Subject: Underwater vehicle with arm, four a year

Dear all,

Our association runs field stations for marine research groups. Divers now do our recovery work, and we want to stop sending them down. We need a hovering underwater vehicle with a seven-axis arm and a three-fingered hand, and would take four a year.

It should find, grip and bring up objects like flight recorders, 140 x 140 x 330 mm. The arm must handle 12 kg (118 N) in the water at full stretch, and reach at least 850 mm from its shoulder to the tool face. Our other tools fit ISO 9409-1-50-4-M6, so that face must be kept. Working depth is 150 m. We dive in fresh-water tanks and in the sea, for three hours at a time, with up to 0.3 m/s of current from any side. Chargers and spare instruments here are all 24 V.

Without its arm, the vehicle must go into a van bay 1.2 m wide, 1.8 m long and 1.5 m high, masts included. The deck crane takes 300 kg.

If the link goes dead or an electronics housing leaks, the vehicle must come up without help, with its hand empty. Students will service it, so the hand and the batteries should come off with ordinary tools.

We hope for a build cost of about 150,000 euros each, survey instruments aside. As a subsea equipment maker you will have machining, sheet metal, welding and electronics in house, and can call on foundries, forges, composite shops, moulders and printing services.

Could you send us a proposal?

Kind regards,
Head of field equipment

## Design

**What the water and the payload ask**

I begin with four load cases. At 150 m the sea presses with 1.5 MPa. The arm holds 118 N in its fingers at full stretch. The vehicle carries that load home on its thrusters. And a flooded housing must not keep it down.

**Three hulls, so that the middle stays open**

One hull would be the simplest float. Two hulls of 300 mm hold as much as one of 424 mm at the same length, and that would fit the van. But it would lie over the centre line, where I want the vertical thrusters: they would blow against it, or have to move outboard in pairs. So I set two hulls 700 mm apart, which leaves 400 mm of clear water between them for ducts of 228 mm. The battery goes into a third, lower hull, 715 mm under the upper axes. Its four packs weigh 4 x 5.2 = 20.8 kg, and down there they keep the vehicle upright.

Five thrusters of 130 N do the rest: two for surge and yaw, two for heave and pitch, one for sway. Sideways I count about 1.35 m2 of hulls, housings, frame, thrusters and arm. At 0.3 m/s the water gives 46 Pa, so about 62 N at a drag coefficient of one, against 130 N. Two heave thrusters give 260 N for the 118 N payload. Roll has no thruster and relies on the floats.

Cost and four vehicles a year rule out large tools. The frame is welded from 6061 box section: beams of 60 x 50 x 4 mm, pillars of 115 x 56 x 4 mm and a keel of 100 x 30 x 4 mm. Crush tubes are welded in where the main bolts cross, so that tightening doesn't cave in the walls. Composite hull shells would need lay-up by hand each time. I take 3 mm ABS, thermoformed in halves and held by two steel straps a hull. The skins flood; turned foam carries the lift. Closed-cell PVC foam of a 200 m grade is enough, and cheaper than syntactic foam.

**Dry where it must be, oil where it turns**

Battery, computers and switchgear stay dry in turned 6061 tubes. The battery tube is 240 mm outside with a 9 mm wall, so the hoop stress is about 1.5 x 120 / 9 = 20 MPa. Flat caps with O-rings close the ends.

A dry arm would put the whole 1.5 MPa across every turning seal, and push on each 70 mm output with 1.5 x 3,850 = 5.8 kN. I fill the arm with oil instead. A spring-loaded compensator holds it half a bar above the sea, which leaves about 190 N, and a scratched seal leaks oil out before water comes in.

**Seven axes from three motor sizes**

The arm is a single-axis base and three two-axis modules, with 400 mm from shoulder to elbow and 370 mm from elbow to wrist. The tool face lies 987 mm from the shoulder. A recorder gripped by its near end has its centre 1,342 mm out, so it asks 118 x 1.342 = 158 N m of the shoulder. With the arm's own weight in water I estimate 249 N m there, 148 at the elbow and 76 at the wrist.

Each axis has a frameless motor and a strain wave gear of 160 to 1, at 65 per cent efficiency. A motor of 1.6 N m gives 1.6 x 160 x 0.65 = 166 N m. That suits the elbow, and the upper roll, which sees the elbow's load when the elbow is bent. It also suits the base, which turns about the vertical and carries little torque. The shoulder needs more, so it gets a 2.4 N m motor on the same gear: 250 N m. The last three axes use 0.8 N m and a smaller gear, for 83 N m. The forearm roll sees at most the wrist's 76. The tool roll sees about 20, from a recorder held crosswise by one end.

One crossed roller bearing carries each output. The base's is tilted most: the shoulder's 249 N m make a couple of about 3.4 kN across its 74 mm roller circle. The link tubes, 76 mm outside and 68 inside, see at most 249,000 / 15,500 = 16 MPa of bending in water; the 6 mm webs by which they are screwed on work harder.

At these numbers casting patterns don't pay. The module housings are milled from solid, the links and drive parts are turned, and the housings, links and output flanges are hard anodised. A spring-driven pin stops each rotor when power fails.

A cable outside the arm would snag on wreckage. Four loose power cores and a twisted CAN pair run from board to board through the hollow shafts, with one slack turn behind each rolling output.

**A hand that holds without power**

A motor in every finger joint would need eight sealed drives. I use three, for spread, finger bases and outer joints, and lead tendons to the fingers. Each 1 N m gear motor turns a self-locking worm of 20 to 1, so the grip holds without current. At 45 per cent, 9 N m reach a capstan of 5 mm working radius and pull 1.8 kN. At the motor's peak that is 2.8 kN, and the 1.8 mm braid breaks at 5 kN.

The pulleys multiply the torque by 4.6, and the cables lose a fifth: 33 N m for three finger bases, 11 each. At the pad, 162 mm out on a straight finger, that is 68 N, or 105 N briefly. The recorder needs 118 / 3 = 39 N of friction a finger. That takes a coefficient of 0.58 at the rated grip, or 0.37 if the hand closes at its peak and the worms lock it there.

The fingers and palm are printed solid in ABS. Their cable ways and pockets would be costly to mill, and a broken link is cheap to replace. The drive boxes are aluminium, milled and sealed.

**Coming up**

A 5 kg steel bar hangs under the skid on a release magnet, which has its own cell. When it drops, the vehicle loses about 4.3 kg of weight in water. With 1.5 kg of spare buoyancy that makes 5.8 kg of lift, against an estimated 5.2 litres that a flooded canister takes in. A leak, a dead tether or a silent bus also opens the hand and drives the heave thrusters up. On deck that would start the propellers beside people's hands. So an abort also opens the thrusters' contactor within half a second, and only a pressure switch in the battery's rear cap can hold it closed, from 5 m of water down. The thrusters wait two seconds before they drive. Above 5 m the lift alone must do.

**Building and servicing**

The frame is welded and anodised first. Floats, canisters and skins follow, then thrusters, lower hull and skid. The arm and its payload frame are built on the bench and bolted under the keel last. The hand comes off its adapter by three M6 nuts, and its plug parts with it. The packs charge in place; to draw them, the battery housing comes off the keel by four screws. With the front cap off and the arm's feed unplugged, they slide out as one cartridge on the rear cap.

**Against the brief**

- Payload, 12 kg in water at full reach: to be tested. By estimate the torques are within the motors' ratings, but the shoulder has nothing to spare, at 249 of 250 N m, and wrist and forearm roll have little, at 76 of 83. If the weighed arm asks more, they need stronger motors. The lives of the shoulder's gear and of the base bearing are to be confirmed.
- Reach, 850 mm: met, 987 mm.
- Tool face: met for screws, recess and dowel, once the hand's adapter is off. The hand's connector stands 18 mm proud in the middle, so other tools need an opening there. For tools without one, a turned aluminium spacer comes with the vehicle, 94 mm across and 30 mm thick, with a 24 mm bore over the connector. It repeats recess and dowel on its far side, and longer M6 screws go through it into the face. With the hand off, a blind plug covers the connector's contacts and ends the bus. It adds 5 mm, so the connector then stands 23 mm proud, and the spacer's recess ends at 30 - 5 = 25 mm.
- Finding the recorder: missed in the dark. Stereo camera and sonar are drawn, but no lamp. Lamps, their seats and their power have still to be chosen.
- Gripping the recorder: to be tested wet.
- 150 m: the tubes are lightly stressed and the foam is a 200 m grade. The drive boxes' 5 mm skin spans 52 mm and sees more, about 0.5 x 1.5 x (52 / 5)^2 = 81 MPa, against a yield of 276. The joint boards stand in oil at the sea's pressure, and the hand's drive boxes are dry, so the whole is to be pressure tested.
- Fresh water and sea: 1.5 kg to spare in fresh water, by estimate. The sea adds some 5 kg of lift, and five trim seats are free for it. To be tested.
- Three hours: 2.2 kWh allow 730 W on average. The dive's loads must be summed against that. To be tested.
- Current of 0.3 m/s: 62 N against 130 N by estimate, to be tested.
- 24 V: met for the instruments, through converters. The packs are 25.9 V lithium-ion and charge to about 29 V, so the stations' chargers serve only if they have that setting. For the others, a charging converter comes with the vehicle, which makes 29 V and up to 10 A from 24 V. The packs hold 2,200 / 25.9 = 85 Ah, so a full charge takes about nine hours and asks some 13 A of the station's charger.
- Van bay: met for the vehicle alone, at 1,002 mm wide, 1,636 long from camera to sonar, and 1,281 high from drop weight to antenna. That leaves 219 mm of height for whatever holds it upright there, which is still to be drawn.
- Crane, 300 kg: I budget 172.5 kg for vehicle, arm and hand. With payload frame, canisters, drop weight, oil and cables I estimate 209 kg. To be weighed.
- Coming up alone: missed. The hand can open only while the arm has power, and a 12 kg recorder outweighs the 5.8 kg of lift. A back-up cell in a housing of its own on the frame must then open the hand, and more foam carry its weight. The cell's size, its way to the hand past a dead or flooded arm canister, the command that the hand's motors wait for and the foam have still to be worked out. It also needs a pressure switch of its own, to act only under water, or the fingers would move on deck with the vehicle switched off. With the hand empty there is 0.6 kg of margin on a flooded canister, which is thin. What the battery housing takes in, round and inside its packs, isn't known yet. More foam and a heavier drop weight must cover the worst case. The computer treats a dead tether as an abort. All this is to be tested, the cell also with the arm's canister flooded.
- Service with ordinary tools: met for hand and batteries, with a 10 mm spanner and hex keys of 3 and 6 mm. The full battery housing weighs some 40 kg, so it needs a lifting table.
- 150,000 euros: not costed. Bought parts and shop hours must be priced before release. Shared drives, stock sections, formed skins, PVC foam and the printed hand serve it.

Some weak spots stay open. In air, full payload at full reach asks about 329 N m of the shoulder, 186 of the elbow and upper roll, and 91 of the wrist and forearm roll, over their ratings though under their peaks, so it may only be brief. Out of the water the recorder weighs some 63 N more and hangs by friction, so the arm must first lay it in a basket for the crane. A bought one of steel mesh, 800 x 600 x 400 mm, comes with the vehicle. It hangs some 2 m down and goes up before the vehicle, with the recorder's 181 N, or 18.5 kg, in it. Laying the recorder in between the slings is to be tested. With the load held straight ahead, the front heave thruster would need 118 x 2.14 / 1.16 = 218 N to keep the vehicle level alone; the pilot must let it pitch, or tuck the load in. A load held out sideways makes it list, with up to the shoulder's 249 N m and only the floats against it. Both angles must be calculated before release; if they are too steep, the floats must sit higher. The finger joints move at 7 degrees a second, so closing is slow. And the shoulder hangs below the skid, so the vehicle needs a cradle ashore. That must come with it, and keep its 209 kg from tipping. This need is missed: where the cradle bears, its height over the folded arm and its footprint under the centre of gravity have still to be worked out.

**What the model still lacks**

The back-up cell, with its housing, switch and foam, the cradle and the lamps aren't in the model that follows yet. All three hold up its release. The spacer, blind plug, charging converter and basket aren't in it either.

design.py (build123d, millimetres) builds the pieces and their assembly, and ends with product, the parts list, where each made piece names the folder of its shop programs. Its other words: bodies: what moves as one, the first standing still; joins: how the copies of a body hold; joints: a tree, each at 0 in the pose drawn; couples: gears, screws, belts and cables; cables: drawn only; order: each copy with the way it comes from, and how far; show: about six seconds of the product at work; stands: false if it is held, hung or bolted down; yearly: how many are made in a year; spec: the ratings, loads, sizes and flows of such a product; drives: what moves each axis; tools: tool points with their payload; balances: it walks, flies, swims or balances; tolerances: datums, sizes and fits that matter, by piece. Part 1 of 6:

FILE: design.py
"""Three-hull hovering underwater vehicle with a seven-axis modular arm and a three-fingered hand."""

from collections import defaultdict
from functools import cache
from math import acos, atan2, copysign, cos, degrees, hypot, radians, sin, sqrt, tan
from types import SimpleNamespace as Sizes

from build123d import *


def polar(r, angle):
    return r * cos(radians(angle)), r * sin(radians(angle))


def bolt_circle(d, count, start=0):
    return [polar(d / 2, start + 360 * k / count) for k in range(count)]


def both_sides(*spots):
    return [(side * x, y) for x, y in spots for side in (-1, 1)]


# ---------------------------------------------------------------- Standards
PITCH = {2.5: 0.45, 3: 0.5, 4: 0.7, 5: 0.8, 6: 1, 8: 1.25, 10: 1, 12: 1.5, 16: 2, 20: 1.5, 24: 1.5}  # ISO metric; 10, 12, 20 and 24 are the fine port threads
CLEAR = {2.5: 2.9, 3: 3.4, 4: 4.5, 5: 5.5, 6: 6.6, 8: 9}  # ISO 273, medium
HEAD = {2.5: 4.5, 3: 5.5, 4: 7, 5: 8.5, 6: 10, 8: 13}  # ISO 4762
KEY = {2.5: 2, 3: 2.5, 4: 3, 5: 4, 6: 5, 8: 6}
NUT = {4: (7, 3.2), 5: (8, 4.7), 6: (10, 5.2), 8: (13, 6.8)}  # ISO 4032: across flats, height
TAPPING = {2.2: (4, 1.8, 1.75), 2.9: (5.5, 2.4, 2.3), 3.5: (6.6, 2.9, 2.8)}  # ISO 7049: head, its height, pilot hole
DRILL_POINT, HSS_POINT = 140, 118
PILOT_PLAY = 0.04  # H7/g6, taken off the spigot
SOFT_PRESS = 0.08  # oversize of seals and grommets
LEAD_IN, SEAT_LEAD_IN, RING_LEAD_IN = 0.4, 0.3, 1  # the last where an O-ring enters
CORD, GLAND_WIDE, GLAND_DEEP = 1.5, 2.1, 1.15  # static O-rings are squeezed by 23 per cent
PORT = 12  # M12 x 1.5 ports for connectors and valves
CONNECTOR_THREAD, CONNECTOR_LONG = 12, 46
POWER_PORT, POWER_THREAD, POWER_LONG = 20, 16, 62  # M20 x 1.5 ports for the feeds
UP, DOWN = (0, 0, 1), (0, 0, -1)
FLIP = Rot(180, 0, 0)
ON_BASE, HANGING = (Align.CENTER, Align.CENTER, Align.MIN), (Align.CENTER, Align.CENTER, Align.MAX)

# ---------------------------------------------------------------- Vehicle. y runs aft from the noses; z = 0 is the upper hulls' axis.
HOVER = 1500  # that axis above the floor
HULL_D, HULL_LONG, HULL_X, HULL_SKIN, HULL_SEAM, TAIL_AT, TAIL_R = 300, 1500, 350, 3, 1, 1190, 395
STRAPS, STRAP_WIDE, STRAP_THICK = (290, 1180), 14, 1
PILLARS, PILLAR_LONG, PILLAR_WIDE, PILLAR_WALL, PILLAR_R, PILLAR_TOP = (440, 1010), 115, 56, 4, 20, -40
BEAM_LONG, BEAM_WIDE, BEAM_HIGH, BEAM_WALL, BEAM_Z = 690, 60, 50, 4, -125
PILLAR_CAP, PILLAR_CAP_SUNK, EYE, EYE_THREAD, FLOOD_HOLE, FLOOD_SPOT, DRAIN_HOLE = 20, 4, 16, 27, 12, (-11, -33), 8  # each pillar carries a lifting eye, and floods and drains freely
TETHER, TETHER_SCREW, TETHER_CLIP_AT = 5, (0, 30), (11.5, 4.1)  # the clip's axis from its screw
GRIP_SCREW, GRIP_EYE, GRIP_AT, GRIP_SLOPE, GRIP_D, GRIP_LONG = (9, -36), 3, (22, 0, 40), 45, 8, 160  # the woven grip that takes the tether's pull; its sleeve starts so far from its screw
TIES, TIE_WIDE, TIE_THICK = (-210, -440), 4.8, 1.2
BULKHEAD, BULKHEAD_BOLTS, BULKHEAD_Z, BULKHEAD_HOLE = 5, (20, 50), -120, 150  # bolts from the hull's axis inward
BULKHEAD_WINDOW, BULKHEAD_WINDOWS = 42, [polar(117, angle) for angle in range(-10, 191, 40)]
FAIRING_HIGH, FAIRING_FACE, FAIRING_DEEP, FAIRING_FROM, FAIRING_TO, FAIRING_MITRE, FAIRING_SCREWS = 44, 34, 12, 30, 257, 52, (70, 200)
FLOAT_D, FLOAT_STEP, FLOAT_STEP_DEEP, FLOAT_DUCT, FLOAT_WELL = 293, 224, 22, 50, 30
NOSE_BORE, MIDDLE_BORE, TAIL_BORE, FLOAT_FROM, FLOAT_BORE_TO = 174, 70, 200, 50, 1200  # flooded, so that the vehicle floats level and only just; the leads turn in the tail's bore
LEAD_PORT, LEAD_WAY = 50, 44  # in each inner skin, abreast of the rear beam; the largest plug passes beside all other leads
FEED_LEAD, FEED_CORE, HEAVY_LEAD, HEAVY_CORE, LIGHT_LEAD, PROBE_LEAD = 14, 6.2, 7, 3, 4, 2  # cores of 10 mm2 in the feed, and of 2.5 mm2 in the heavy leads
PILLAR_LEADS = {"payload": (-28, -46.5, LIGHT_LEAD), "thrusters": (-9, -64.5, FEED_LEAD), "instruments": (2.5, -61, HEAVY_LEAD), "log": (8, -59.5, LIGHT_LEAD), "sonar": (13, -59, LIGHT_LEAD)}  # from a pillar's middle
NOTCH_TOP, NOTCH_WIDE = BEAM_Z + BEAM_HIGH / 2 + 2, BEAM_WIDE + 4
MAST_X, MAST_NECK, MAST_THREAD, MAST_GRIP, MAST_WELL, MAST_SOCKET = 22, 28, 24, 20, 34, 30  # each mast screws into a socket in the float
ANTENNA_Y, MODEM_Y, FLASHER_Y = 1265, 1325, 1110
MAST_SEATS = {ANTENNA_Y: 20, MODEM_Y: 45, FLASHER_Y: 20}  # below the hull's crown
KEEL_WIDE, KEEL_HIGH, KEEL_WALL, KEEL_TOP, KEEL_FROM, KEEL_TO = 100, 30, 4, -545, 370, 1280
KEEL_UNDER, LOWER_Z = KEEL_TOP - KEEL_HIGH, -715
CRUSH_OD, CRUSH_WALL, CRUSH_PLAY, WELD_CHAMFER = {6: 12, 8: 14}, 2.5, 0.2, 1.5  # tubes welded in wherever a bolt crosses a hollow section
ANODE_D, ANODE_HIGH, TAIL_ANODE, ROOF_ANODE = 40, 12, (0, 1305), (-60, -50)

# Thrusters: the propeller's axis is z, pointing downstream, and the motor lies along -x
DUCT_OD, DUCT_BORE, DUCT_LONG, PROP_D, POD, MOTOR_Z, MOTOR_D, MOTOR_FROM, MOTOR_TO = 228, 190, 110, 182, 46, -80, 80, 115, 215
SURGE_X, SURGE_Z, HEAVE_Z, SWAY_Y, SWAY_Z = 265, -315, -75, 800, -355
SOCKET_OD, SOCKET_MOUTH, SOCKET_FLOOR, SOCKET_BOLTS, MOTOR_SCREW_AT, COLLAR = 92, 125, 8, both_sides((14, 0)), 140, 80
SOCKET_END = SURGE_X - PILLAR_WIDE / 2
FORK_THICK, FORK_WIDE, FORK_BEND, COLLAR_SCREW_AT = 5, 50, 8, 190
FORK_REACH = SWAY_Y - MOTOR_SCREW_AT - PILLARS[0] - PILLAR_LONG / 2

# Pressure housings, along their own z
BATTERY = Sizes(od=240, bore=222, long=540, cap=20, pilot=12, pcd=233, screw=4, grip=10, cord=1.5, at=665)
CANISTER = Sizes(od=180, bore=162, long=300, cap=14, pilot=8, pcd=173, screw=4, grip=11, cord=1.5, at=54)
CAP_DISH, CAP_DISH_DEEP = 144, 2  # in a blind cap's face
CANISTER_PORTS, CANISTER_MOUNTS = [*[polar(60, angle) for angle in range(0, 181, 36)], *both_sides((22, -58))], bolt_circle(164, 3, 30)
CANISTER_FEED, CANISTER_ANODE, CANISTER_PROBE, CANISTER_WELL = (0, 14), (0, -24), (0, -72), CANISTER.long + 2 * CANISTER.cap + 20
ARM_OUTLET, BATTERY_VENT = (-45, 50), (0, -65)  # in the front cap
INSTRUMENT_OUTLET, THRUSTER_OUTLET, MAIN_SWITCH, RELEASE_OUTLET, PRESSURE_SWITCH, BATTERY_PROBE = *both_sides((72, 35)), (0, -55), (-34, -76), (34, -76), (24, -92)  # in the rear cap
# Switch unit and packs are threaded on three tie rods in the rear cap, which key them, and are wired along their flats on the bench
PACK_D, PACKS, PACK_LONG, PACK_FLAT, SWITCH_UNIT, SWITCH_STEM, SWITCH_NOTCH = BATTERY.bore - 1, 4, 115, 78, 42, 90, (104, -35)
TIE_RODS, TIE_ROD_LONG, TIE_ROD_DEEP = [*both_sides((70, -42)), (0, 55)], 520, 10
TERMINAL, TERMINAL_X, BUS_LEAD = (20, 14, 30), 15, 9  # screw terminals under their covers
FEED_PLUG, FEED_LANE, FEED_LOOP = (16, 8, 30), 45, (0, -10)  # the arm's feed is plugged before the front cap goes on, and its slack lies behind the cap
PROBE = (14, 8, 4)
RINGS, RING_OD, RING_THICK, RING_FLAT, RING_BOLT_X, RING_HOLE, RING_HOLE_PCD = (745, 1115), 310, 20, 140, 35, 20, 276
SIDE_ROD, SIDE_ROD_SPOTS = 16, both_sides(polar(RING_HOLE_PCD / 2, -40))
SKID_WIDE, SKID_THICK, SKID_FROM, SKID_TO = 130, 6, 700, 1200
TRIM_WEIGHT, TRIM_SEATS, TRIM_FITTED = (120, 50, 15), (785, 843, 959, 1017, 1075, 1160), (1,)  # lead weights are moved and added to trim each payload
DROP_WEIGHT, RELEASE, RELEASE_Y, RELEASE_POLE = (120, 270, 20), (100, 50, 16), 901, 40  # 5 kg of steel hang under the skid, on a magnet that can let them go
TRAY_WIDE, TRAY_LONG, TRAY_SHEET, TRAY_FOOT, TRAY_Y, TRAY_BOLT_X = 136, 270, 4, 30, -12, 40
UNIT_SLOTS, CHOPPER_SLOT, UNIT_BOLT_X, LEAD_LANE = (60, 140, 220), 176, 58, 66  # the brake chopper hangs under the tray
UNITS = {"Computer": (100, 72, 30), "Converter": (100, 62, 26), "Contactor": (50, 48, 44), "Attitude unit": (58, 58, 24), "Fuse block": (100, 50, 30), "Brake chopper": (90, 56, 24)}
TAIL_WIDE, TAIL_THICK, TAIL_BEND, TAIL_FROM, TAIL_KNEE, TAIL_SLOPE, TAIL_DROP, TAIL_TO = 80, 8, 12, 1215, 1390, 45, 105, 1560
TAIL_BOLTS, LOG_Y, SONAR_Y, INSTRUMENT_BOLTS = both_sides((30, 1245)), 1355, 1532, both_sides((16, 0))

# Payload frame, of 20 x 20 slotted profile
PROFILE, PROFILE_CORE, POST_THREAD = 20, 5, 14
SPINE_WIDE, SPINE_HIGH, SPINE_WALL, SPINE_FROM, SPINE_TO, SPINE_BOLTS = 80, 20, 3, 30, 610, both_sides((28, 525), (28, 585))
ARM_Y, ARM_PLATE_Z, CAGE_PLATE, CAGE_WIDE, CAGE_LONG = 510, -801, 10, 220, 190
CAGE_TOP = KEEL_UNDER - SPINE_HIGH - CAGE_PLATE
POSTS, POST_LONG = both_sides((100, -85), (100, 85)), CAGE_TOP - ARM_PLATE_Z - CAGE_PLATE
CANISTER_Z, HOOPS, HOOP_OD, HOOP_THICK, HOOP_BOLT_X = -700, (65, 325), 212, 12, 28
HOOP_BOLTS = both_sides(*[(HOOP_BOLT_X, y) for y in HOOPS])
RAIL_Z, RAIL_FROM, RAIL_TO, CAMERA_BOLTS = -750, -55, 630, (-40, 5)
CAMERA_DEEP, CAMERA_HIGH, CAMERA_Y, CAMERA_Z = 90, 92, -17, -770
COMPENSATOR_SPOT, COMPENSATOR_D, COMPENSATOR_LONG = (52, 25), 112, 120  # a ninth of the arm's 4.5 litres of oil
OIL_OUTLET = Plane((*polar(COMPENSATOR_D / 2, 45), 30 - COMPENSATOR_LONG), z_dir=(*polar(1, 45), 0))

# ---------------------------------------------------------------- Arm
ARM_AXES = ("base", "shoulder", "upper roll", "elbow", "forearm roll", "wrist bend", "tool roll")
ARM_ANGLES = (13, -82, 129, 65, 66, -79, 92)  # from the straight, hanging arm
ARM_LIMITS = (150, 100, 150, 110, 150, 100, 170)
ARM_SPEEDS = (25, 25, 30, 30, 45, 45, 60)  # degrees a second
UPPER_ARM, FOREARM = 400, 370  # between the bending axes
RATIO, GEAR_EFFICIENCY = 160, 0.65

# The face that every output shares: 70 H7/g6 spigot, eight M5, and three dowels that take the torque in shear
SPIGOT, SPIGOT_DEEP, FACE_PCD, FACE_BOLTS, FACE_SCREW, FACE_PLATE, FACE_BORE = 70, 6, 52, 8, 5, 6, 36
FACE_GRIP, FACE_DOWEL, DOWEL_LONG, DOWEL_DEEP = 8, 6, 12, 6
DOWEL_SLIP, DOWEL_ZONE = 0.04, 0.02  # a bought dowel is pressed into one piece; the other is reamed this much over, and both hold their holes' places in this zone
FACE_DOWEL_HOLE = FACE_DOWEL + DOWEL_SLIP
FACE_RING, FACE_CORD, FACE_REBATE = 67, 2, 2.7
HALF_STEP = 180 / FACE_BOLTS
FACE_HOLES, DOWEL_SPOTS = bolt_circle(FACE_PCD, FACE_BOLTS, HALF_STEP), [polar(FACE_PCD / 2, angle) for angle in (0, 135, 225)]  # they fit one way only
CLOCK_PIN, CLOCK_LONG, CLOCK_DEEP = 4, 10, 5  # the dowel that clocks every other flange

# Drives. z runs inward from the output face.
CAP_FRONT, CAP_BACK, CAP_SCREW, CAP_GRIP = 7, 16, 3, 6
SEAL_OD, SEAL_WIDE, SEAL_AT = 76, 4, CAP_FRONT + 1.5  # the oil presses it against the cap's lip
CLAMP_GAP, NIP = 0.15, 0.1  # cap and washer land on the bearing's rings first, even on the narrowest that its maker sells
ROLLER_AT, ROLLER_WIDE, ROLLER = 14, 13, 4.9  # crossed roller bearing
WASHER_AT, CUP_AT = ROLLER_AT + ROLLER_WIDE, 30
FLANGE_THICK, MOUNT_GRIP, RING_PILOT, MOTOR_FLANGE = 10, 10, 6, 4
MOTOR_RIM = 2  # centres the motor housing on the circular spline's spigot
NOSE_BEARING, TAIL_BEARING = (25, 37, 7), (17, 26, 5)  # 6805 and 6803
SHAFT_BORE, GUIDE_OD, GUIDE_SEAT, GUIDE_BORE, GUIDE_AT = 12, 11, 10.5, 8, 10
WAVE_PCD, WAVE_SCREW, WAVE_GRIP, WAVE_HUB, WAVE_PILOT = 19, 3, 7, 28.5, 2
RETAINER, RETAINER_BORE, RETAINER_THICK, RETAINER_GROOVE = 38, 34, 0.7, 0.8  # behind the 6805: it takes the 230 N with which the gear pushes the rotor when it brakes
CUP_DOWELS, CUP_DOWEL_DEEP, CUP_DOWEL_PRESS = 4, 8.5, 0.02  # pressed into the flange between the flexspline's screws; they alone bear the torque at which the brake slips
CUP_SLIP = 0.1  # their room in flexspline and washer, which the pilot centres and the screws hold by friction up to the peak torque
PILOT_ZONE = 0.04  # the flange's pilot against its dowel holes: the mill takes its zero from it
WINDING, BEARING_BOSS, WAVE_SPRING = 5, 42, 1.4
PLATE_RIM, PLATE_THICK, PLATE_PCD, STANDOFF, STANDOFF_PCD = 3, 5, 76, 10, 54
BOARD_D, BOARD_HOLE, BOARD_THICK, BOARD_ROOM, BOARD_SCREW_HOLE = 70, 16, 1.6, 14, 3.2
PHASE_PADS, HALL_PLUG, BRAKE_PLUG = (-16.4, 14), (-21, -17), (23, 14)
# Micro-Fit 3.0, two rows of three, lying flat with the mouths toward +y; y of each header's front row of pins, and lengths from there
BUS_IN, BUS_OUT, HEADER_FROM, HEADER_TO, PLUG_TO, PEG_AT, PEG_HOLE = 19, -29, -1, 8.9, 16.6, 4.32, 3
HEADER_WIDE, HEADER_HIGH, PLUG_WIDE, LATCH_WIDE, LATCH_HIGH = 12.65, 7.4, 9.85, 3.4, 10.8
MAGNET_OD, MAGNET_BORE, MAGNET_THICK, MAGNET_PROUD, ANGLE_CHIP = 15, 10, 5, 2, (11.1, 0)  # on the guide tube, which turns with the output; it stands proud of the board, beside the chip
PHASE_PITCH, PHASE_HOLE = 5.4, 1.8
STANDOFF_SPOTS = bolt_circle(STANDOFF_PCD, 3, 60)
BRAKE_SPOTS, BRAKE_EAR = [(24, -8), (24, 8)], 1.5
STAR_D, STAR_ROOT, STAR_TEETH, STAR_GAP = 30, 23, 6, 40  # the gap is in degrees; the flanks are radial, so that the load cannot lift the brake's pin
LEAD_ANGLE, LEAD_HOLE, READER_AT = 120, 8, 11.5
BUS_CORE, BUS_LAY, BUS_CORES = 1.6, 1.5, ("red", "red", "black", "black", "yellow")  # loose high-flex cores: two of 0.75 mm2 for each pole, and the twisted CAN pair
PHASE_CORE, SLACK_R = 2, 9  # 1.5 mm2; the bus makes one loose turn behind each rolling output


def drive_sizes(**given):
    s = Sizes(**given)
    s.nose, s.cap_pcd = s.roller_od + 18, s.roller_od + 10
    s.mount = s.seat + RING_PILOT  # the face that bolts to the housing
    s.motor = s.seat + s.ring_wide  # the motor housing's web
    s.ring_face = s.motor - MOTOR_RIM  # its rim's face on the circular spline
    s.bearing = s.motor + 1
    s.retainer = s.bearing + NOSE_BEARING[2]
    s.stack_at = s.motor + MOTOR_FLANGE + 1 + WINDING
    s.rim = s.stack_at + s.stack + WINDING + 3
    s.plate = s.rim + PLATE_RIM
    s.tail_bearing = s.plate - 8
    s.board = s.plate + STANDOFF
    s.guide_end = s.board + BOARD_THICK + MAGNET_PROUD
    s.room = s.board + BOARD_ROOM
    s.mount_holes, s.cap_holes = bolt_circle(s.mount_pcd, 8, HALF_STEP), bolt_circle(s.cap_pcd, 8, HALF_STEP)
    s.ring_holes, s.cup_holes = bolt_circle(s.ring_pcd, 12), bolt_circle(s.cup_pcd, 8)  # the gear maker's hole patterns
    s.cup_dowels, s.cup_dowel_hole = bolt_circle(s.cup_dowel_pcd, CUP_DOWELS, HALF_STEP), s.cup_dowel[0] + CUP_SLIP
    s.clock_spot = [(s.mount_pcd / 2, 0)]
    s.flanged = s.can < s.ring_od  # the motor housing is bolted by a flange, or else through its whole wall
    s.ring_bolted = s.motor + MOTOR_FLANGE if s.flanged else s.plate
    s.lead_spot = polar(s.gap / 2 + 3.5, LEAD_ANGLE)  # over the end windings
    return s


SIZE_32 = dict(name="Large", od=130, mount_pcd=121, screw=5, roller_bore=60, roller_od=90, roller_pitch=74.2, roller_grams=(173, 127),
               gear=32, ring_od=110, ring_wide=14, ring_spigot=90, ring_pcd=100, teeth_d=81.28, seat=54, boss=52, boss_thick=7, boss_bore=26, cup_pcd=40, cup_room=84, gear_grams=(445, 178, 267),
               cup_screw=(8, 20), cup_dowel=(5, 18), cup_dowel_pcd=44, wave_screw=20, stack=23, rotor_bore=40, peak=3.5, torque_constant=0.23, brake=3.6)
SIZE_25 = dict(name="Small", od=114, mount_pcd=106, screw=4, roller_bore=50, roller_od=80, roller_pitch=64.3, roller_grams=(157, 113),
               gear=25, ring_od=85, ring_wide=10, ring_spigot=67, ring_pcd=75, teeth_d=63.5, seat=52, boss=40, boss_thick=5, boss_bore=20, cup_pcd=30, cup_room=66, gear_grams=(210, 84, 126),
               cup_screw=(6, 16), cup_dowel=(4, 16), cup_dowel_pcd=33, wave_screw=16, stack=16, rotor_bore=33, peak=1.4, torque_constant=0.12, brake=1.5)
STRONG = drive_sizes(**SIZE_32, motor_name="Shoulder", stator=85, gap=56, can=110, ring_screw=70, torque=2.4, motor_grams=(480, 204))
LARGE = drive_sizes(**SIZE_32, motor_name="Large", stator=70, gap=51, can=82, ring_screw=30, torque=1.6, motor_grams=(330, 143))
SMALL = drive_sizes(**SIZE_25, motor_name="Small", stator=60, gap=43, can=85, ring_screw=55, torque=0.8, motor_grams=(195, 86))

# Two-axis modules. y is the bending axis, toward the bracket; z is the rolling axis, toward the hand.
OUTPUT_Y = 52
WALL, THIN_WALL, WEB_R, LUMP_R, WAIST_R = 10, 4, 10.5, 11, 30
SEAT_DEEP, SEAT_PLAY, BOARD_WELL = 18, 0.2, 74  # a drive carries its own bearings, so it may sit freely
COVER_RIM, COVER_THICK, COVER_HOLLOW, COVER_FIELD, COVER_BEVEL, COVER_CORNER = 4, 9, 5, 7, 3, 17
COVER_SCREW, COVER_GRIP, COVER_EDGE, GROOVE_INSET = 3, 6, 3.3, 7.3
PLUG, PLUG_BACK = 10, 28  # oil plug M10 x 1, and its distance from the cover's end


def module_sizes(**given):
    m = Sizes(**given)
    m.mount_y, m.cover_y = OUTPUT_Y - m.bend.mount, OUTPUT_Y - m.bend.room + COVER_HOLLOW
    m.length = m.floor + m.roll.room  # from the bending axis to the rolling output
    m.mouth = m.length - m.roll.mount
    r = m.bend.od / 2 - COVER_EDGE
    m.cover_holes = [*both_sides(polar(r, -67.5), polar(r, -22.5), polar(r, 18)), *both_sides((m.neck - COVER_EDGE, m.back - 4), (m.neck - COVER_CORNER + 6, m.tongue - COVER_EDGE - 1.4))]
    return m


SHOULDER = module_sizes(name="Shoulder", cover="Large cover", bend=STRONG, roll=LARGE, barrel=136, neck=41, rib=67, back=78, floor=71, tongue=122)
ELBOW = module_sizes(name="Elbow", cover="Large cover", bend=LARGE, roll=SMALL, barrel=124, neck=41, rib=67, back=78, floor=71, tongue=122)
WRIST = module_sizes(name="Wrist", cover="Small cover", bend=SMALL, roll=SMALL, barrel=114, neck=38, rib=60, back=60, floor=64, tongue=114)

# Brackets and links
LINK_OD, LINK_BORE, LINK_FLANGE, LINK_FLANGE_THICK, LINK_PCD, LINK_PILOT, NECK = 76, 68, 94, 8, 83, 5, 18
LINK_HOLES, LINK_CLOCK = bolt_circle(LINK_PCD, 8, HALF_STEP), [(LINK_PCD / 2, 0)]
FOOT_TOP, FOOT, FOOT_HOLLOW, FOOT_SKIN = 67, 89, 58, 3  # from the bending axis
CHEEK_IN, CHEEK_OUT, CHEEK_HEEL, HEEL_R = OUTPUT_Y - SPIGOT_DEEP, 68, 16, 10
DUCT_AT, DUCT_D, POCKET_R, POCKET_END = 77, 12, 33, 74  # the lead's way through the bracket
BRACKET_CAP, BRACKET_CAP_RIM = 8, 4
BRACKET_CAP_HOLES = both_sides(polar(43, 60), polar(43, 0), (31, -46), (CHEEK_HEEL + 5, 5 - FOOT))
VALVE_D, VALVE_HIGH = 34, 38
UPPER_LINK, FOREARM_LINK = UPPER_ARM - SHOULDER.length - FOOT, FOREARM - ELBOW.length - FOOT

# Base: 100 mm spigot and eight M6. Tool face: ISO 9409-1-50-4-M6.
BASE_OD, BASE_SHOULDER, BASE_SPIGOT, BASE_BORE, BASE_TOP, BASE_COVER, BASE_PILOT = 136, 107, 100, 84, 143, 8, 4
BASE_HOLES, BASE_COVER_HOLES, BASE_PORTS = bolt_circle(120, 8), bolt_circle(94, 6), [(-22, -14), (-22, 14)]
TOOL_PLATE, TOOL_RECESS, TOOL_RECESS_DEEP, TOOL_DOWEL = 12, 31.5, 5, 6
TOOL_HOLES, TOOL_DOWEL_SPOT = bolt_circle(50, 4, 45), [(25, 0)]

# ---------------------------------------------------------------- Hand. z runs from the last output face toward the fingertips; the thumb is at +x.
SPREAD, LEAN, CURL = 45, 14, 32  # fingers from parallel, inner links outward from upright, outer links inward from straight
SPREAD_LIMITS, LEAN_LIMITS, CURL_LIMITS = (0, 60), (-60, 90), (-90, 60)
WORM_RATIO, PULLEY_R, CAPSTAN_R = 20, 23, 5
HAND_TORQUE, HAND_PEAK, WORM_EFFICIENCY, CABLE_EFFICIENCY = 1, 1.54, 0.45, 0.8  # N m at the gear motor
HAND_SPEED = 7  # degrees a second at a joint under that torque, which takes the motor's 12 W
PIVOT_CIRCLE, CORNER_R, ROD, ROD_LONG = 62, 19, 6, 140
PALM_SIDE = PIVOT_CIRCLE / 2 + CORNER_R
CORNERS, SIDES = (0, 120, 240), (60, 180, 300)
PIVOTS = [polar(PIVOT_CIRCLE, angle) for angle in CORNERS]
ADAPTER_AT, ADAPTER, ADAPTER_BORE, ADAPTER_SPIGOT = NECK + TOOL_PLATE, 6, 24, 4  # the hand comes off its adapter by three nuts
STAB, STAB_LONG, SPLITTER_D, SPLITTER_HIGH, SPLITTER_NOSE = 12, 12, 26, 12, 20  # the plug is fixed in the hand's base, and goes on and off its stab with the hand
SPLITTER_FLANGE, SPLITTER_EAR, SPLITTER_SCREWS = 3, 10, [(0, -22), (0, 22)]
HAND_BASE_AT, HAND_BASE, PALM_AT, PALM_LOWER, PALM_GAP, PALM_UPPER = ADAPTER_AT + ADAPTER, 10, 116, 14, 21, 14
GAP_AT = PALM_AT + PALM_LOWER
PALM_FACE, PALM_BORE, PALM_WINDOW, PALM_POST, PALM_LIP, NUT_WELL = GAP_AT + PALM_GAP + PALM_UPPER, 44, 36, 13, 6, 7
CHAMBER, KNUCKLE_POCKET, WINDOW_THROAT, WINDOW_FLARE = 50, 49, 16, 20  # between these the upper palm is solid, and takes the thrust of the spread sheaths
LOCK_PIN, LOCK_LONG, LOCK_DEEP, LOCK_AT = 5, 28, 7.5, -17  # lies captive between the palms, and keeps the thumb's knuckle from turning
KNUCKLE_OUT, KNUCKLE_Z, INNER_LINK = 48, 185, 105
KNUCKLE_FILLET = 3  # in the neck between a knuckle's disc and its block, which bears the finger's whole moment
CORE, CHEEK, CHEEK_R, SIDE_PLAY, TONGUE_R, SWING = 24, 13, 26, 0.5, 25, 27.5
FINGER_WIDE, KNUCKLE_DISC = CORE + 2 * CHEEK, PALM_GAP - 1
KNUCKLE_BOLTS, LINK_BOLTS, BOLT_WELL = [(-10, -34), (10, -34), (0, -46)], [(-12, 42), (12, 42), (0, 62)], 5
BUSH_OD, BUSH_BORE, BUSH_LONG, PIN_D, PIN_SEAT, PIN_LONG, SLEEVE_BORE = 22, 10, 12.5, 9.85, 9.8, 48, 6.2
BUSH_COLLAR, BUSH_COLLAR_THICK, PRINT_PLAY = 1.5, 1.5, 0.2
BUSH_PLAY = 0.2  # off the journal in an acetal bush: pressing the bush in takes 0.09 of it, and soaking 0.03
PIVOT_BORE, PIVOT_BUSH_LONG, THRUST_PROUD, SLEEVE_SUNK = 16, 10, 0.25, 4  # two bushes in each knuckle, whose collars have 0.5 of end play between the palms
PIVOT_D = PIVOT_BORE - BUSH_PLAY
SLEEVE_LONG = PALM_GAP + 2 * SLEEVE_SUNK
TENDON, TENDON_HOLE, SHEATH = 1.8, 2.6, 3  # pre-stretched UHMWPE braid that breaks at 5 kN; a capstan pulls 1.8 kN, and 2.8 at its peak; steel rope would fray on so small a drum
FERRULE, FERRULE_LONG, FERRULE_FOOT, FERRULE_SEAT = 5, 8, 1.5, 5.1  # swaged on each end of a sheath; its foot bears on the yoke with 125 MPa at the whole 1.8 kN
ADJUSTER, ADJUSTER_PILOT, ADJUSTER_DEEP, ADJUSTER_OUT, ADJUSTER_FLOOR, ADJUSTER_NUT, ADJUSTER_X = 6, 5.2, 14, 12, 5, 11, 18
ANCHOR, ANCHOR_SLOT, TONGUE_POCKET, DISC_POCKET = 6, 4.6, 13, 9  # a dowel goes through each tendon's spliced eye, in a pocket that opens into the groove
TONGUE_ANCHOR, DISC_ANCHOR = polar(17.5, 105), (LOCK_AT, 0)  # beyond the tendons' run-off at both ends of the range; the disc's lies opposite its neck, in the lock pin's hole
CLIP_LONG, CLIP_WIDE, CLIP_HIGH, CLIP_LEAD, KNUCKLE_CLIP, LINK_CLIP = 6, 9, 6.5, 3.5, -48, -25  # the last two from the cheek's pivot
BASE_LOOP, TIP_LOOP, TIP_LOOP_AT = 86, 62, 26  # from their pivots: the fingertip's lead bows out behind each joint, by the length that the closed finger takes up
CHEEK_BEVEL, CHEEK_BEVEL_DEEP = 9, 4
STOP_END, STOP_HIGH, STOP_Z = 71, 16, 6
OPENING_AT, OPENING_TILT, CLOSING_AT, CLOSING_TILT = 57, 22, 47, 50  # the sheaths leave the link's back aslant, and so pass the knuckle when the finger lies open
SPREAD_SEAT, SPREAD_AIM, SPREAD_TILT = 31.5, 18, 4  # from where the tendon runs off its pulley
PAD_X, PAD_Z, PAD_BACK, PAD_TIP, FLEX, PAD_PLATE, SKIN, SKIN_R = -14, 57, 26, 38, 3, 4, 6, 6
SENSOR_W, SENSOR_L, SENSOR_DEEP, SENSOR_SCREWS, SENSOR_LEAD = 30, 40, 8, [(-11, -16), (11, 16)], (0, -15)
SENSOR_HOLE, SENSOR_LEAD_HOLE, SENSOR_CORNER, SENSOR_PLUG = 2.4, 4, 2, (8, -11)
SENSOR_BOSS, SENSOR_BOSS_HIGH, FLOOD_WIDE, FLOOD_DEEP = 6, 2, 3, 1  # the board is potted; the sea runs in behind the pad, so that depth puts no load on it
FLEX_WIDE = 3  # a narrow band of 50 Shore A: 150 N bring the mirror 0.28 nearer
TIP_BEVEL, TIP_HOLES, TIP_HOLE, TIP_HOLE_DEEP = 12, [(x, y + 3) for x, y in bolt_circle(32, 6)], 3, 6
SKIN_DIMPLES, SKIN_SEAM = [*both_sides((15, -14), (15, 20)), (0, -8), (0, 27)], 6
# Drive boxes. The origin is on the output shaft at the tray's face; y runs toward the wrist, z outward.
SHAFT_Z, TRAY, TRAY_SKIN, TRAY_W, TRAY_TAB, TRAY_SCREW_X = 79, 10, 2, 80, 48, 15
BOX_X, BOX_W, BOX_FRONT, BOX_BACK, BOX_FLANGE, BOX_SPLIT, BOX_HIGH, BOX_RIM, BOX_WALL, BOX_CORNER, BOX_BEVEL = -7, 70, -36, 131, 4, 16, 39, 6.5, 2.5, 5.5, 1.5


def in_box(spots):
    """Spots that are given from the middle line of the box."""
    return [(BOX_X + x, y) for x, y in spots]


RIM_SCREWS, TRAY_SCREWS = in_box(both_sides((32, 85), (22, 128))), in_box(both_sides((22, -33), (32, 10)))
GEAR_CASE, GEAR_AT, GEAR_THICK, GEAR_SCREWS = 50, 6, 24, in_box([(-21.5, 14), (-21.5, -19), (7, 21), (7, -21), (21.5, 19), (21.5, -19)])
WORM_MODULE, WORM_D, WORM_LONG, WORM_JOURNAL, WORM_Z, WHEEL_WIDE, WHEEL_HUB = 1.25, 15, 18, 13, 19, 13, 14  # 720 N on the teeth: 140 MPa at their roots, and 215 at the peak
WHEEL_D = WORM_RATIO * WORM_MODULE
WORM_X = -(WHEEL_D + WORM_D) / 2
HAND_MOTOR, HAND_MOTOR_LONG, GLAND_SPOT, GLAND_HIGH, BOX_SKIN = 22, 94, (BOX_X + 13, 85), 20, 5
MOTOR_SPIGOT, MOTOR_SPIGOT_LONG, SPINDLE, SPINDLE_LONG, SPINDLE_FLAT = 14, 4, 4, 15, 0.5
# The motor's clamp lies about the motor's axis: the slit is toward +x, and the leg that is screwed to the gearbox stands beyond it
CLAMP_LONG, CLAMP_OD, CLAMP_SLIT, CLAMP_JAW, CLAMP_JAW_TO, CLAMP_HALF, CLAMP_TO = 20, 25.4, 4.5, 6, 19, 10.5, 31
JAW_SCREWS, LEG_SCREWS = [(15.5, 5), (15.5, 15)], [(27, -6), (27, 6)]
HAND_SHAFT, HAND_SEAL, HAND_SEAL_WIDE, TANG, TANG_LONG = 10, 14, 2.5, 6, 5
LID_BOSS, LID_BOSS_HIGH = 18, 2  # centres the lid, and so the seals, on the gearbox
# Each groove holds both halves of a tendon loop: the 1.9 turns of the stroke, and three quarters of a dead turn at each end
CAPSTAN_ROOT, TURN_WIDE, TURN_FILLET, LAND, LAND_BORE, LAND_BUSH = 2 * CAPSTAN_R - TENDON, 7, 1, 5, 14, 18  # a bush on each side of each groove: 175 MPa in the root, and 270 at the peak
TURNS_AT, TURN_SIDES = [-17.5 - k * (TURN_WIDE + LAND) for k in range(3)], (-1, -1, 1)  # the way along x that each groove's sheaths leave
LANDS_AT = [z - TURN_WIDE / 2 for z in TURNS_AT]
CAPSTAN_LONG = LAND - LANDS_AT[-1]
CAPSTAN_FLANGE, FLANGE_ROOM, FLANGE_PLAY = 20, 1.5, 0.25  # it runs between the tray's skin and the first bush
CROSS_HOLE, CROSS_HOLES_AT, EYE_SLOT, EYE_SLOT_FLOOR = 3, [TURNS_AT[0] + (TURN_WIDE + LAND) * (0.5 - k) for k in range(4)], 4, 4.6  # the tendons are spliced through the lands, where the bushes bear the capstan
SLOT_LONG, SLOT_R = 12.4, 2.2
YOKE_LONG, YOKE_WIDE, YOKE_AT, YOKE_WINDOW, YOKE_CORNER, FERRULE_DEEP = 42, 26, -TRAY_SKIN - FLANGE_ROOM - BUSH_COLLAR_THICK, 26, 2.1, 5
TEST_BOX, TEST_BOX_LONG, TEST_BOX_AT, TEST_BOX_SHIFT = 140, 330, 220, -16


# ---------------------------------------------------------------- Features
def across_y(y, way=1):
    """A plane at y that looks along way * Y; a point (x, z) of the piece lies at (x, -way * z) on it."""
    return Plane((0, y, 0), x_dir=(1, 0, 0), z_dir=(0, way, 0))


def facing(at, way):
    return Plane(at, z_dir=way)


def top_face(z):
    return Plane.XY.offset(z)


def under_face(z):
    """A plane at z that looks down; y is mirrored on it."""
    return Plane((0, 0, z), x_dir=(1, 0, 0), z_dir=DOWN)


def mirrored(spots):
    return [(x, -y) for x, y in spots]


def turned(*corners, mode=Mode.ADD):
    """Revolves a half section about Z. A corner is (r, z), or (r, z, chamfer)."""
    points = []
    for before, corner, after in zip(corners[-1:] + corners[:-1], corners, corners[1:] + corners[:1]):
        here = Vector(corner[:2])
        points += [here + (Vector(other[:2]) - here).normalized() * corner[2] for other in (before, after)] if len(corner) > 2 else [here]
    with BuildSketch(Plane.XZ) as section:
        Polygon(*points, align=None)
    revolve(section.sketch, Axis.Z, mode=mode)


def sleeve(outer, bore, z0, z1, mode=Mode.ADD):
    turned((bore / 2, z0), (outer / 2, z0), (outer / 2, z1), (bore / 2, z1), mode=mode)


def sunk(face, spots, *steps, point=False, angle=DRILL_POINT):
    """Holes into a face at the spots: steps of (diameter, depth), ending flat or in a drill's point."""
    outline, top = [(0, 0)], 0
    for d, depth in steps:
        outline += [(d / 2, 0, -top), (d / 2, 0, -depth)]
        top = depth
    tip = top + point * steps[-1][0] / 2 / tan(radians(angle / 2))
    tool = Solid.revolve(Face(Wire.make_polygon([*outline, (0, 0, -tip)])), 360, Axis.Z)
    add([face.location * Pos(*spot) * tool for spot in spots], mode=Mode.SUBTRACT)


def tapped(face, spots, d, screw_depth):
    """Blind threads that run 1.5 pitches past the screw, in holes drilled 2 pitches further."""
    thread = screw_depth + 1.5 * PITCH[d]
    sunk(face, spots, (d, thread), (d - PITCH[d], thread + 2 * PITCH[d]), point=True)


def counterbored(face, spots, d, through, deep=None):
    sunk(face, spots, (round(HEAD[d] + 0.9), deep or d), (CLEAR[d], through))


def reamed(face, spots, d, deep, tight=0):
    sunk(face, spots, (d - tight, deep), (d - 0.2, deep + 1), point=True)


def lead_in(face, d, size):
    """Chamfers the mouth of a bore at the face's origin."""
    add(face.location * Solid.make_cone(d / 2 + size, d / 2, size, Plane.XY.reverse()), mode=Mode.SUBTRACT)


def slab(outline, plane, thick, mode=Mode.ADD):
    extrude(plane * outline, amount=thick, dir=plane.z_dir, mode=mode)


def rounded_outline(*corners):
    """A polygon whose corners are (x, y), or (x, y, radius)."""
    with BuildSketch() as outline:
        Polygon(*[corner[:2] for corner in corners], align=None)
        for x, y, r in (corner for corner in corners if len(corner) > 2):
            fillet(outline.vertices().sort_by_distance((x, y, 0))[0], r)
    return outline.sketch


def belt_outline(*wheels):
    """What a taut belt would enclose round the wheels (x, y, radius), listed anticlockwise."""
    runs = []
    for (x0, y0, r0), (x1, y1, r1) in zip(wheels, wheels[1:] + wheels[:1]):
        normal = degrees(atan2(y1 - y0, x1 - x0) - acos((r0 - r1) / hypot(x1 - x0, y1 - y0)))
        runs.append((normal, Vector(x0, y0) + Vector(polar(r0, normal)), Vector(x1, y1) + Vector(polar(r1, normal))))
    with BuildSketch() as outline:
        with BuildLine():
            for (normal, start, end), (_, following, _) in zip(runs, runs[1:] + runs[:1]):
                Line(start, end)
                TangentArc(end, following, tangent=polar(1, normal + 90))
        make_face()
    return outline.sketch


def band(middle, wide):
    """A strip along the edge of the outline that middle(inset) gives."""
    return middle(-wide / 2) - middle(wide / 2)


# ---------------------------------------------------------------- Standard parts
@cache
def make_cap_screw(d, length):
    with BuildPart() as screw:
        turned((0, -length), (d / 2, -length, d / 10), (d / 2, 0), (HEAD[d] / 2, 0), (HEAD[d] / 2, d, d / 10), (0, d))
        with BuildSketch(top_face(d)):
            RegularPolygon(KEY[d] / 2, 6, major_radius=False)
        extrude(amount=-0.55 * d, mode=Mode.SUBTRACT)
    return screw.part


@cache
def make_tapping_screw(d, length):
    head, high, _ = TAPPING[d]
    with BuildPart() as screw:
        turned((0, -length), (0.1 * d, -length), (d / 2, 0.8 * d - length), (d / 2, 0), (head / 2, 0), (head / 2, high, 0.4 * high), (0, high))
        with Locations(Pos(0, 0, high), Pos(0, 0, high) * Rot(0, 0, 90)):
            Box(d, d / 5, high, mode=Mode.SUBTRACT)
    return screw.part


@cache
def make_set_screw(d, length):
    with BuildPart() as screw:
        turned((0, -length), (d / 2, -length, d / 8), (d / 2, 0), (0, 0))
        with BuildSketch():
            RegularPolygon(d / 4, 6, major_radius=False)
        extrude(amount=-d / 2, mode=Mode.SUBTRACT)
    return screw.part


@cache
def make_nut(d):
    flats, high = NUT[d]
    with BuildPart() as nut:
        with BuildSketch():
            RegularPolygon(flats / 2, 6, major_radius=False)
            Circle(d / 2, mode=Mode.SUBTRACT)
        extrude(amount=high)
    return nut.part


@cache
def make_dowel(d, length):
    with BuildPart() as dowel:
        turned((0, 0), (d / 2, 0, d / 10), (d / 2, length, d / 10), (0, length))
    return dowel.part


@cache
def make_o_ring(bore, cord):
    with BuildPart() as ring:
        Torus((bore + cord) / 2, cord / 2)
    return ring.part


def laid_cord(outline):
    """An O-ring as it lies in a groove along the outline's edge."""
    path = outline.faces()[0].outer_wire()
    with BuildPart() as ring:
        with BuildSketch(Plane(path @ 0, z_dir=path % 0)):
            Circle(CORD / 2)
        sweep(path=path)
    return ring.part


@cache
def make_bearing_ring(outer, bore, wide):
    with BuildPart() as ring:
        sleeve(outer, bore, 0, wide)
    return ring.part


def grommet(hole, bore, long):
    """Its collar lies on the wall's face at z = 0."""
    r = (hole + SOFT_PRESS) / 2
    with BuildPart() as bush:
        turned((bore / 2, -long), (r, -long, LEAD_IN), (r, 0), (0.6 * hole, 0), (0.6 * hole, 1.5, LEAD_IN), (bore / 2, 1.5, LEAD_IN))
    return bush.part


@cache
def make_wet_connector():
    """Bulkhead connector with its plug and locking sleeve."""
    with BuildPart() as connector:
        turned((0, -CONNECTOR_THREAD), (PORT / 2, -CONNECTOR_THREAD, 0.8), (PORT / 2, 0), (7.5, 0), (7.5, 11), (10, 11, 1), (10, 32, 2), (6, 32), (4.5, CONNECTOR_LONG), (0, CONNECTOR_LONG))
        with BuildSketch():
            RegularPolygon(9, 6, major_radius=False)
        extrude(amount=6)
    return connector.part


@cache
def make_power_connector():
    with BuildPart() as connector:
        turned((0, -POWER_THREAD), (POWER_PORT / 2, -POWER_THREAD, 1), (POWER_PORT / 2, 0), (12, 0), (12, 14), (16, 14, 1), (16, 44, 2), (10, 44), (8, POWER_LONG), (0, POWER_LONG))
        with BuildSketch():
            RegularPolygon(13.5, 6, major_radius=False)
        extrude(amount=8)
    return connector.part


@cache
def make_lifting_eye():
    """DIN 580, M16; the ring lies in the YZ plane."""
    with BuildPart() as eye:
        turned((0, -EYE_THREAD), (EYE / 2, -EYE_THREAD, 1), (EYE / 2, 0), (17.5, 0), (17.5, 6), (13, 12), (0, 12))
        with Locations(Pos(0, 0, 30.5) * Rot(0, 90, 0)):
            Torus(24.5, 7)
    return eye.part


@cache
def make_tether_clip():
    """Rubber-lined P-clip; its screw is on the origin, and the tether runs along x."""
    reach, r = TETHER_CLIP_AT
    with BuildPart() as clip:
        with BuildSketch(Plane.YZ):
            with Locations((-6, 0)):
                Rectangle(reach + 6, 2, align=(Align.MIN, Align.MIN))
            with Locations(TETHER_CLIP_AT):
                Circle(r - 0.1)
                Circle(TETHER / 2, mode=Mode.SUBTRACT)
        extrude(amount=6, both=True)
        sunk(top_face(2), [(0, 0)], (CLEAR[5], 2))
    return clip.part


GRIP_SLEEVE = Plane(GRIP_AT, x_dir=(0, 1, 0), z_dir=(cos(radians(GRIP_SLOPE)), 0, sin(radians(GRIP_SLOPE))))


@cache
def make_tether_grip():
    """Its eye is on the origin; the tether runs through the woven sleeve, which tightens as it is pulled."""
    eye, neck = Vector(8, 0, GRIP_EYE), GRIP_SLEEVE.from_local_coords((0, -GRIP_D / 2, 10))
    with BuildPart() as grip:
        sleeve(20, CLEAR[8], 0, GRIP_EYE)
        with Locations(facing(eye, neck - eye)):
            Cylinder(1.25, (neck - eye).length, align=ON_BASE)
            Sphere(1.4)
        with Locations(GRIP_SLEEVE):
            Cylinder(GRIP_D / 2, GRIP_LONG, align=ON_BASE)
            Cylinder(TETHER / 2, GRIP_LONG, align=ON_BASE, mode=Mode.SUBTRACT)
    return grip.part


# ---------------------------------------------------------------- Vehicle: upper hulls
def hull_form(r):
    """The hull's form at a radius of r, along z from the nose."""
    full, tail = HULL_D / 2, TAIL_R - HULL_D / 2 + r
    with BuildPart() as form:
        with BuildSketch(Plane.XZ):
            with BuildLine():
                RadiusArc((0, full - r), (r, full), -r)
                Line((r, full), (r, TAIL_AT))
                tip = RadiusArc((r, TAIL_AT), (0, TAIL_AT + sqrt(tail**2 - (tail - r) ** 2)), -tail)
                Line(tip @ 1, (0, full - r))
            make_face()
        revolve(axis=Axis.Z)
    return form.part


def hull_skin(up=0, masts=()):
    """The half of a hull at +x, along z. An inner skin has the beams' notches and a lead port; up says whether +y or -y is its top."""
    with BuildPart() as skin:
        add(hull_form(HULL_D / 2))
        add(hull_form(HULL_D / 2 - HULL_SKIN), mode=Mode.SUBTRACT)
        split(bisect_by=Plane.YZ.offset(HULL_SEAM / 2))
        if up:
            with BuildSketch(Plane.YZ):
                with Locations(*[(up * (NOTCH_TOP - HULL_D / 4), z) for z in PILLARS]):
                    Rectangle(HULL_D / 2, NOTCH_WIDE)
            extrude(amount=HULL_D, mode=Mode.SUBTRACT)
            sunk(facing((HULL_D / 2, 0, PILLARS[1]), (1, 0, 0)), [(0, 0)], (LEAD_PORT, 10))
            for z in masts:
                sunk(facing((MAST_X, up * HULL_D / 2, z), (0, up, 0)), [(0, 0)], (MAST_NECK + 2, HULL_D / 4))
    return skin.part


def bay(k):
    """Where the floats meet the two bulkheads of beam k."""
    return PILLARS[k] - BEAM_WIDE / 2 - BULKHEAD, PILLARS[k] + BEAM_WIDE / 2 + BULKHEAD

def float_between(z0, z1):
    add(hull_form(FLOAT_D / 2))
    sleeve(HULL_D, 0, z0, z1, Mode.INTERSECT)


@cache
def make_nose_float():
    end = bay(0)[0]
    with BuildPart() as block:
        float_between(FLOAT_FROM, end)
        sleeve(NOSE_BORE, 0, FLOAT_FROM, end, Mode.SUBTRACT)
        sleeve(HULL_D, FLOAT_STEP, end - FLOAT_STEP_DEEP, end, Mode.SUBTRACT)
    return block.part


@cache
def make_middle_float():
    z0, z1, r, step, bore = bay(0)[1], bay(1)[0], FLOAT_D / 2, FLOAT_STEP / 2, CANISTER.od / 2 + 0.1
    with BuildPart() as block:
        turned((MIDDLE_BORE / 2, z0), (step, z0), (step, z0 + FLOAT_STEP_DEEP), (r, z0 + FLOAT_STEP_DEEP), (r, z1 - FLOAT_STEP_DEEP), (step, z1 - FLOAT_STEP_DEEP), (step, z1), (bore, z1, 1),
               (bore, z1 - CANISTER_WELL), (MIDDLE_BORE / 2, z1 - CANISTER_WELL))
    return block.part


def tail_float(up, masts):
    start = bay(1)[1]
    with BuildPart() as block:
        float_between(start, HULL_LONG)
        sleeve(HULL_D, FLOAT_STEP, start, start + FLOAT_STEP_DEEP, Mode.SUBTRACT)
        sunk(under_face(start), [(0, 0)], (TAIL_BORE, FLOAT_BORE_TO - start), (FLOAT_DUCT, max(masts) + FLOAT_WELL - start))
        for z in masts:
            sunk(facing((MAST_X, up * HULL_D / 2, z), (0, up, 0)), [(0, 0)], (MAST_WELL, HULL_D / 2 + FLOAT_DUCT / 2), point=True, angle=HSS_POINT)
    return block.part


@cache
def make_bulkhead():
    with BuildPart() as plate:
        sleeve(FLOAT_D, BULKHEAD_HOLE, 0, BULKHEAD)
        sunk(top_face(BULKHEAD), both_sides(*[(x, BULKHEAD_Z) for x in BULKHEAD_BOLTS]), (CLEAR[8], BULKHEAD))
        sunk(top_face(BULKHEAD), CANISTER_MOUNTS, (CLEAR[5], BULKHEAD))
        sunk(top_face(BULKHEAD), bolt_circle(CANISTER.pcd, 6), (HEAD[CANISTER.screw] + 2, BULKHEAD))  # round the heads of the canister's own screws
        sunk(top_face(BULKHEAD), BULKHEAD_WINDOWS, (BULKHEAD_WINDOW, BULKHEAD))
    return plate.part


@cache
def make_strap():
    with BuildPart() as strap:
        sleeve(HULL_D + 2 * STRAP_THICK, HULL_D, -STRAP_WIDE / 2, STRAP_WIDE / 2)
        with Locations((0, HULL_D / 2 + STRAP_THICK / 2, 0)):
            Box(26, 9, STRAP_WIDE + 2, align=(Align.CENTER, Align.MIN, Align.CENTER))  # the worm's housing
    return strap.part


def mast(y, foot, *head):
    """An instrument on a threaded neck; z = 0 is the hull's crown, and the head begins at foot."""
    seat, r = -MAST_SEATS[y], MAST_THREAD / 2
    with BuildPart() as unit:
        turned((0, seat - MAST_GRIP), (r, seat - MAST_GRIP, 1), (r, seat), (MAST_NECK / 2, seat), (MAST_NECK / 2, foot), *head, (0, head[-1][1]))
    return unit.part


@cache
def make_mast_socket():
    r = MAST_WELL / 2 - 0.1
    with BuildPart() as socket:
        turned((MAST_THREAD / 2, -MAST_SOCKET), (r, -MAST_SOCKET, 1), (r, 0, LEAD_IN), (MAST_THREAD / 2, 0))
    return socket.part


# ---------------------------------------------------------------- Vehicle: frame
def box_section(wide, high, wall, r, plane, length):
    with BuildSketch() as section:
        RectangleRounded(wide, high, r)
        RectangleRounded(wide - 2 * wall, high - 2 * wall, r - wall, mode=Mode.SUBTRACT)
    slab(section.sketch, plane, length)


def crush_tube(d, long):
    r = CRUSH_OD[d] / 2
    with BuildPart() as tube:
        turned((r - CRUSH_WALL, -long), (r, -long, WELD_CHAMFER), (r, 0, WELD_CHAMFER), (r - CRUSH_WALL, 0))
    return tube.part


def crush_holes(face, spots, d, through):
    sunk(face, spots, (CRUSH_OD[d] + CRUSH_PLAY, through))


BEAM_BOLTS = both_sides(*[(HULL_X - x, BULKHEAD_Z - BEAM_Z) for x in BULKHEAD_BOLTS])


@cache
def make_beam():
    with BuildPart() as beam:
        box_section(BEAM_WIDE, BEAM_HIGH, BEAM_WALL, BEAM_WALL + 1, Plane.YZ.offset(-BEAM_LONG / 2), BEAM_LONG)
        side = across_y(-BEAM_WIDE / 2, -1)
        crush_holes(side, BEAM_BOLTS, 8, BEAM_WIDE)
        sunk(side, both_sides(*[(x, 0) for x in FAIRING_SCREWS]), (4, BEAM_WIDE))
    return beam.part


def fairing_section():
    return [(0, -FAIRING_HIGH / 2), (FAIRING_DEEP, -FAIRING_FACE / 2), (FAIRING_DEEP, FAIRING_FACE / 2), (0, FAIRING_HIGH / 2)]


def fairing(up):
    """A nose strip for half a beam, along x with its face at +y. Its outer end is mitred to the hull; up says whether +z or -z is its top."""
    with BuildPart() as strip:
        slab(rounded_outline(*fairing_section()), Plane.YZ.offset(FAIRING_FROM), HULL_X)
        split(bisect_by=Plane((FAIRING_TO, 0, 0), z_dir=(-cos(radians(FAIRING_MITRE)), 0, -up * sin(radians(FAIRING_MITRE)))))
        sunk(across_y(FAIRING_DEEP), [(x, 0) for x in FAIRING_SCREWS], (CLEAR[4], FAIRING_DEEP))
    return strip.part


def thruster_pad(way, through, z):
    return Plane(Vector(way) * through / 2 + Vector(0, 0, z), x_dir=UP, z_dir=way), through


HEAVE_PAD = thruster_pad((0, 1, 0), PILLAR_LONG, HEAVE_Z)
PADS = {"Front pillar": (HEAVE_PAD, thruster_pad((0, 1, 0), PILLAR_LONG, SWAY_Z)), "Rear pillar": (HEAVE_PAD, thruster_pad((1, 0, 0), PILLAR_WIDE, SURGE_Z))}


def pillar(pads):
    with BuildPart() as post:
        box_section(PILLAR_WIDE, PILLAR_LONG, PILLAR_WALL, PILLAR_R, top_face(KEEL_TOP), PILLAR_TOP - KEEL_TOP)
        with BuildSketch(Plane.YZ):
            with Locations((0, BEAM_Z)):
                RectangleRounded(BEAM_WIDE + 0.4, BEAM_HIGH + 0.4, BEAM_WALL + 1)
        extrude(amount=PILLAR_WIDE, both=True, mode=Mode.SUBTRACT)
        for face, through in pads:
            crush_holes(face, SOCKET_BOLTS, 8, through)
        sunk(across_y(PILLAR_LONG / 2), [(0, -KEEL_TOP - 1.5 * DRAIN_HOLE)], (DRAIN_HOLE, PILLAR_LONG))
    return post.part


@cache
def make_pillar_cap():
    inset = PILLAR_WALL + CRUSH_PLAY
    with BuildPart() as cap:
        with BuildSketch():
            RectangleRounded(PILLAR_WIDE - 2 * inset, PILLAR_LONG - 2 * inset, PILLAR_R - inset)
        extrude(amount=PILLAR_CAP)
        sunk(top_face(PILLAR_CAP), [(0, 0)], (EYE, PILLAR_CAP))
        sunk(top_face(PILLAR_CAP), [FLOOD_SPOT], (FLOOD_HOLE, PILLAR_CAP))
        tapped(top_face(PILLAR_CAP), [TETHER_SCREW], 5, 10)
        sunk(top_face(PILLAR_CAP), [GRIP_SCREW], (8, PILLAR_CAP))
    return cap.part


def cable_tie(*leads):
    """Drawn tight round a pillar and the outermost leads on its front."""
    x, y = PILLAR_WIDE / 2 - PILLAR_R, PILLAR_LONG / 2 - PILLAR_R
    corners, leads = [(x, -y, PILLAR_R), (x, y, PILLAR_R), (-x, y, PILLAR_R), (-x, -y, PILLAR_R)], [(u, v, d / 2) for u, v, d in map(PILLAR_LEADS.get, leads)]
    wheels = corners + leads if leads[0][0] > -x - PILLAR_R / 2 else corners[:3] + leads + corners[3:]
    with BuildPart() as tie:
        slab(belt_outline(*[(u, v, r + TIE_THICK) for u, v, r in wheels]) - belt_outline(*wheels), Plane.XY, TIE_WIDE)
        with Locations((PILLAR_WIDE / 2, 0, TIE_WIDE / 2)):
            Box(5, 8, TIE_WIDE + 3, align=(Align.MIN, Align.CENTER, Align.CENTER))  # its head
    return tie.part


def keel_holes():
    return both_sides(*[(RING_BOLT_X, y) for y in RINGS])


@cache
def make_keel():
    with BuildPart() as keel:
        box_section(KEEL_WIDE, KEEL_HIGH, KEEL_WALL, KEEL_WALL + 1, Plane((0, KEEL_FROM, -KEEL_HIGH / 2), x_dir=(1, 0, 0), z_dir=(0, 1, 0)), KEEL_TO - KEEL_FROM)
        crush_holes(Plane.XY, keel_holes(), 8, KEEL_HIGH)
        crush_holes(Plane.XY, SPINE_BOLTS + TAIL_BOLTS, 6, KEEL_HIGH)
    return keel.part


def motor_screw_holes(d, r, deep, z=MOTOR_SCREW_AT):
    for side in (-1, 1):
        sunk(facing((0, side * r, z), (0, side, 0)), [(0, 0)], (d, deep))


@cache
def make_thruster_socket():
    r, bore = SOCKET_OD / 2, MOTOR_D / 2 + 0.1
    with BuildPart() as socket:
        turned((bore, SOCKET_MOUTH, 1), (r, SOCKET_MOUTH, 1), (r, SOCKET_END, 1), (0, SOCKET_END), (0, SOCKET_END - SOCKET_FLOOR), (bore, SOCKET_END - SOCKET_FLOOR))
        sunk(top_face(SOCKET_END), [(y, x) for x, y in SOCKET_BOLTS], (CLEAR[8], SOCKET_FLOOR))
        sunk(top_face(SOCKET_END), SOCKET_BOLTS, (CLEAR[8], SOCKET_FLOOR))
        motor_screw_holes(CLEAR[6], r, 10)
    return socket.part


@cache
def make_sway_collar():
    r, bore, end = SOCKET_OD / 2, MOTOR_D / 2 + 0.1, SOCKET_MOUTH + COLLAR
    with BuildPart() as collar:
        turned((bore, SOCKET_MOUTH, 1), (r, SOCKET_MOUTH, 1), (r, end, 1), (bore, end, 1))
        motor_screw_holes(CLEAR[6], r, 10)
        motor_screw_holes(5, r, 10, COLLAR_SCREW_AT)  # keep the thruster from swinging in the fork
    return collar.part


def bent_strip(corners, thick, inner_r, plane, wide):
    """A strip whose middle runs through the corners."""
    with BuildSketch() as section:
        with BuildLine():
            FilletPolyline(*corners, radius=inner_r + thick / 2)
        trace(line_width=thick)
    slab(section.sketch, plane.offset(-wide / 2), wide)


def fork_corners():
    mid, half, tip = FORK_THICK / 2, SOCKET_OD / 2 + FORK_THICK / 2, FORK_REACH + 14
    return [(-half, tip), (-half, mid), (half, mid), (half, tip)]
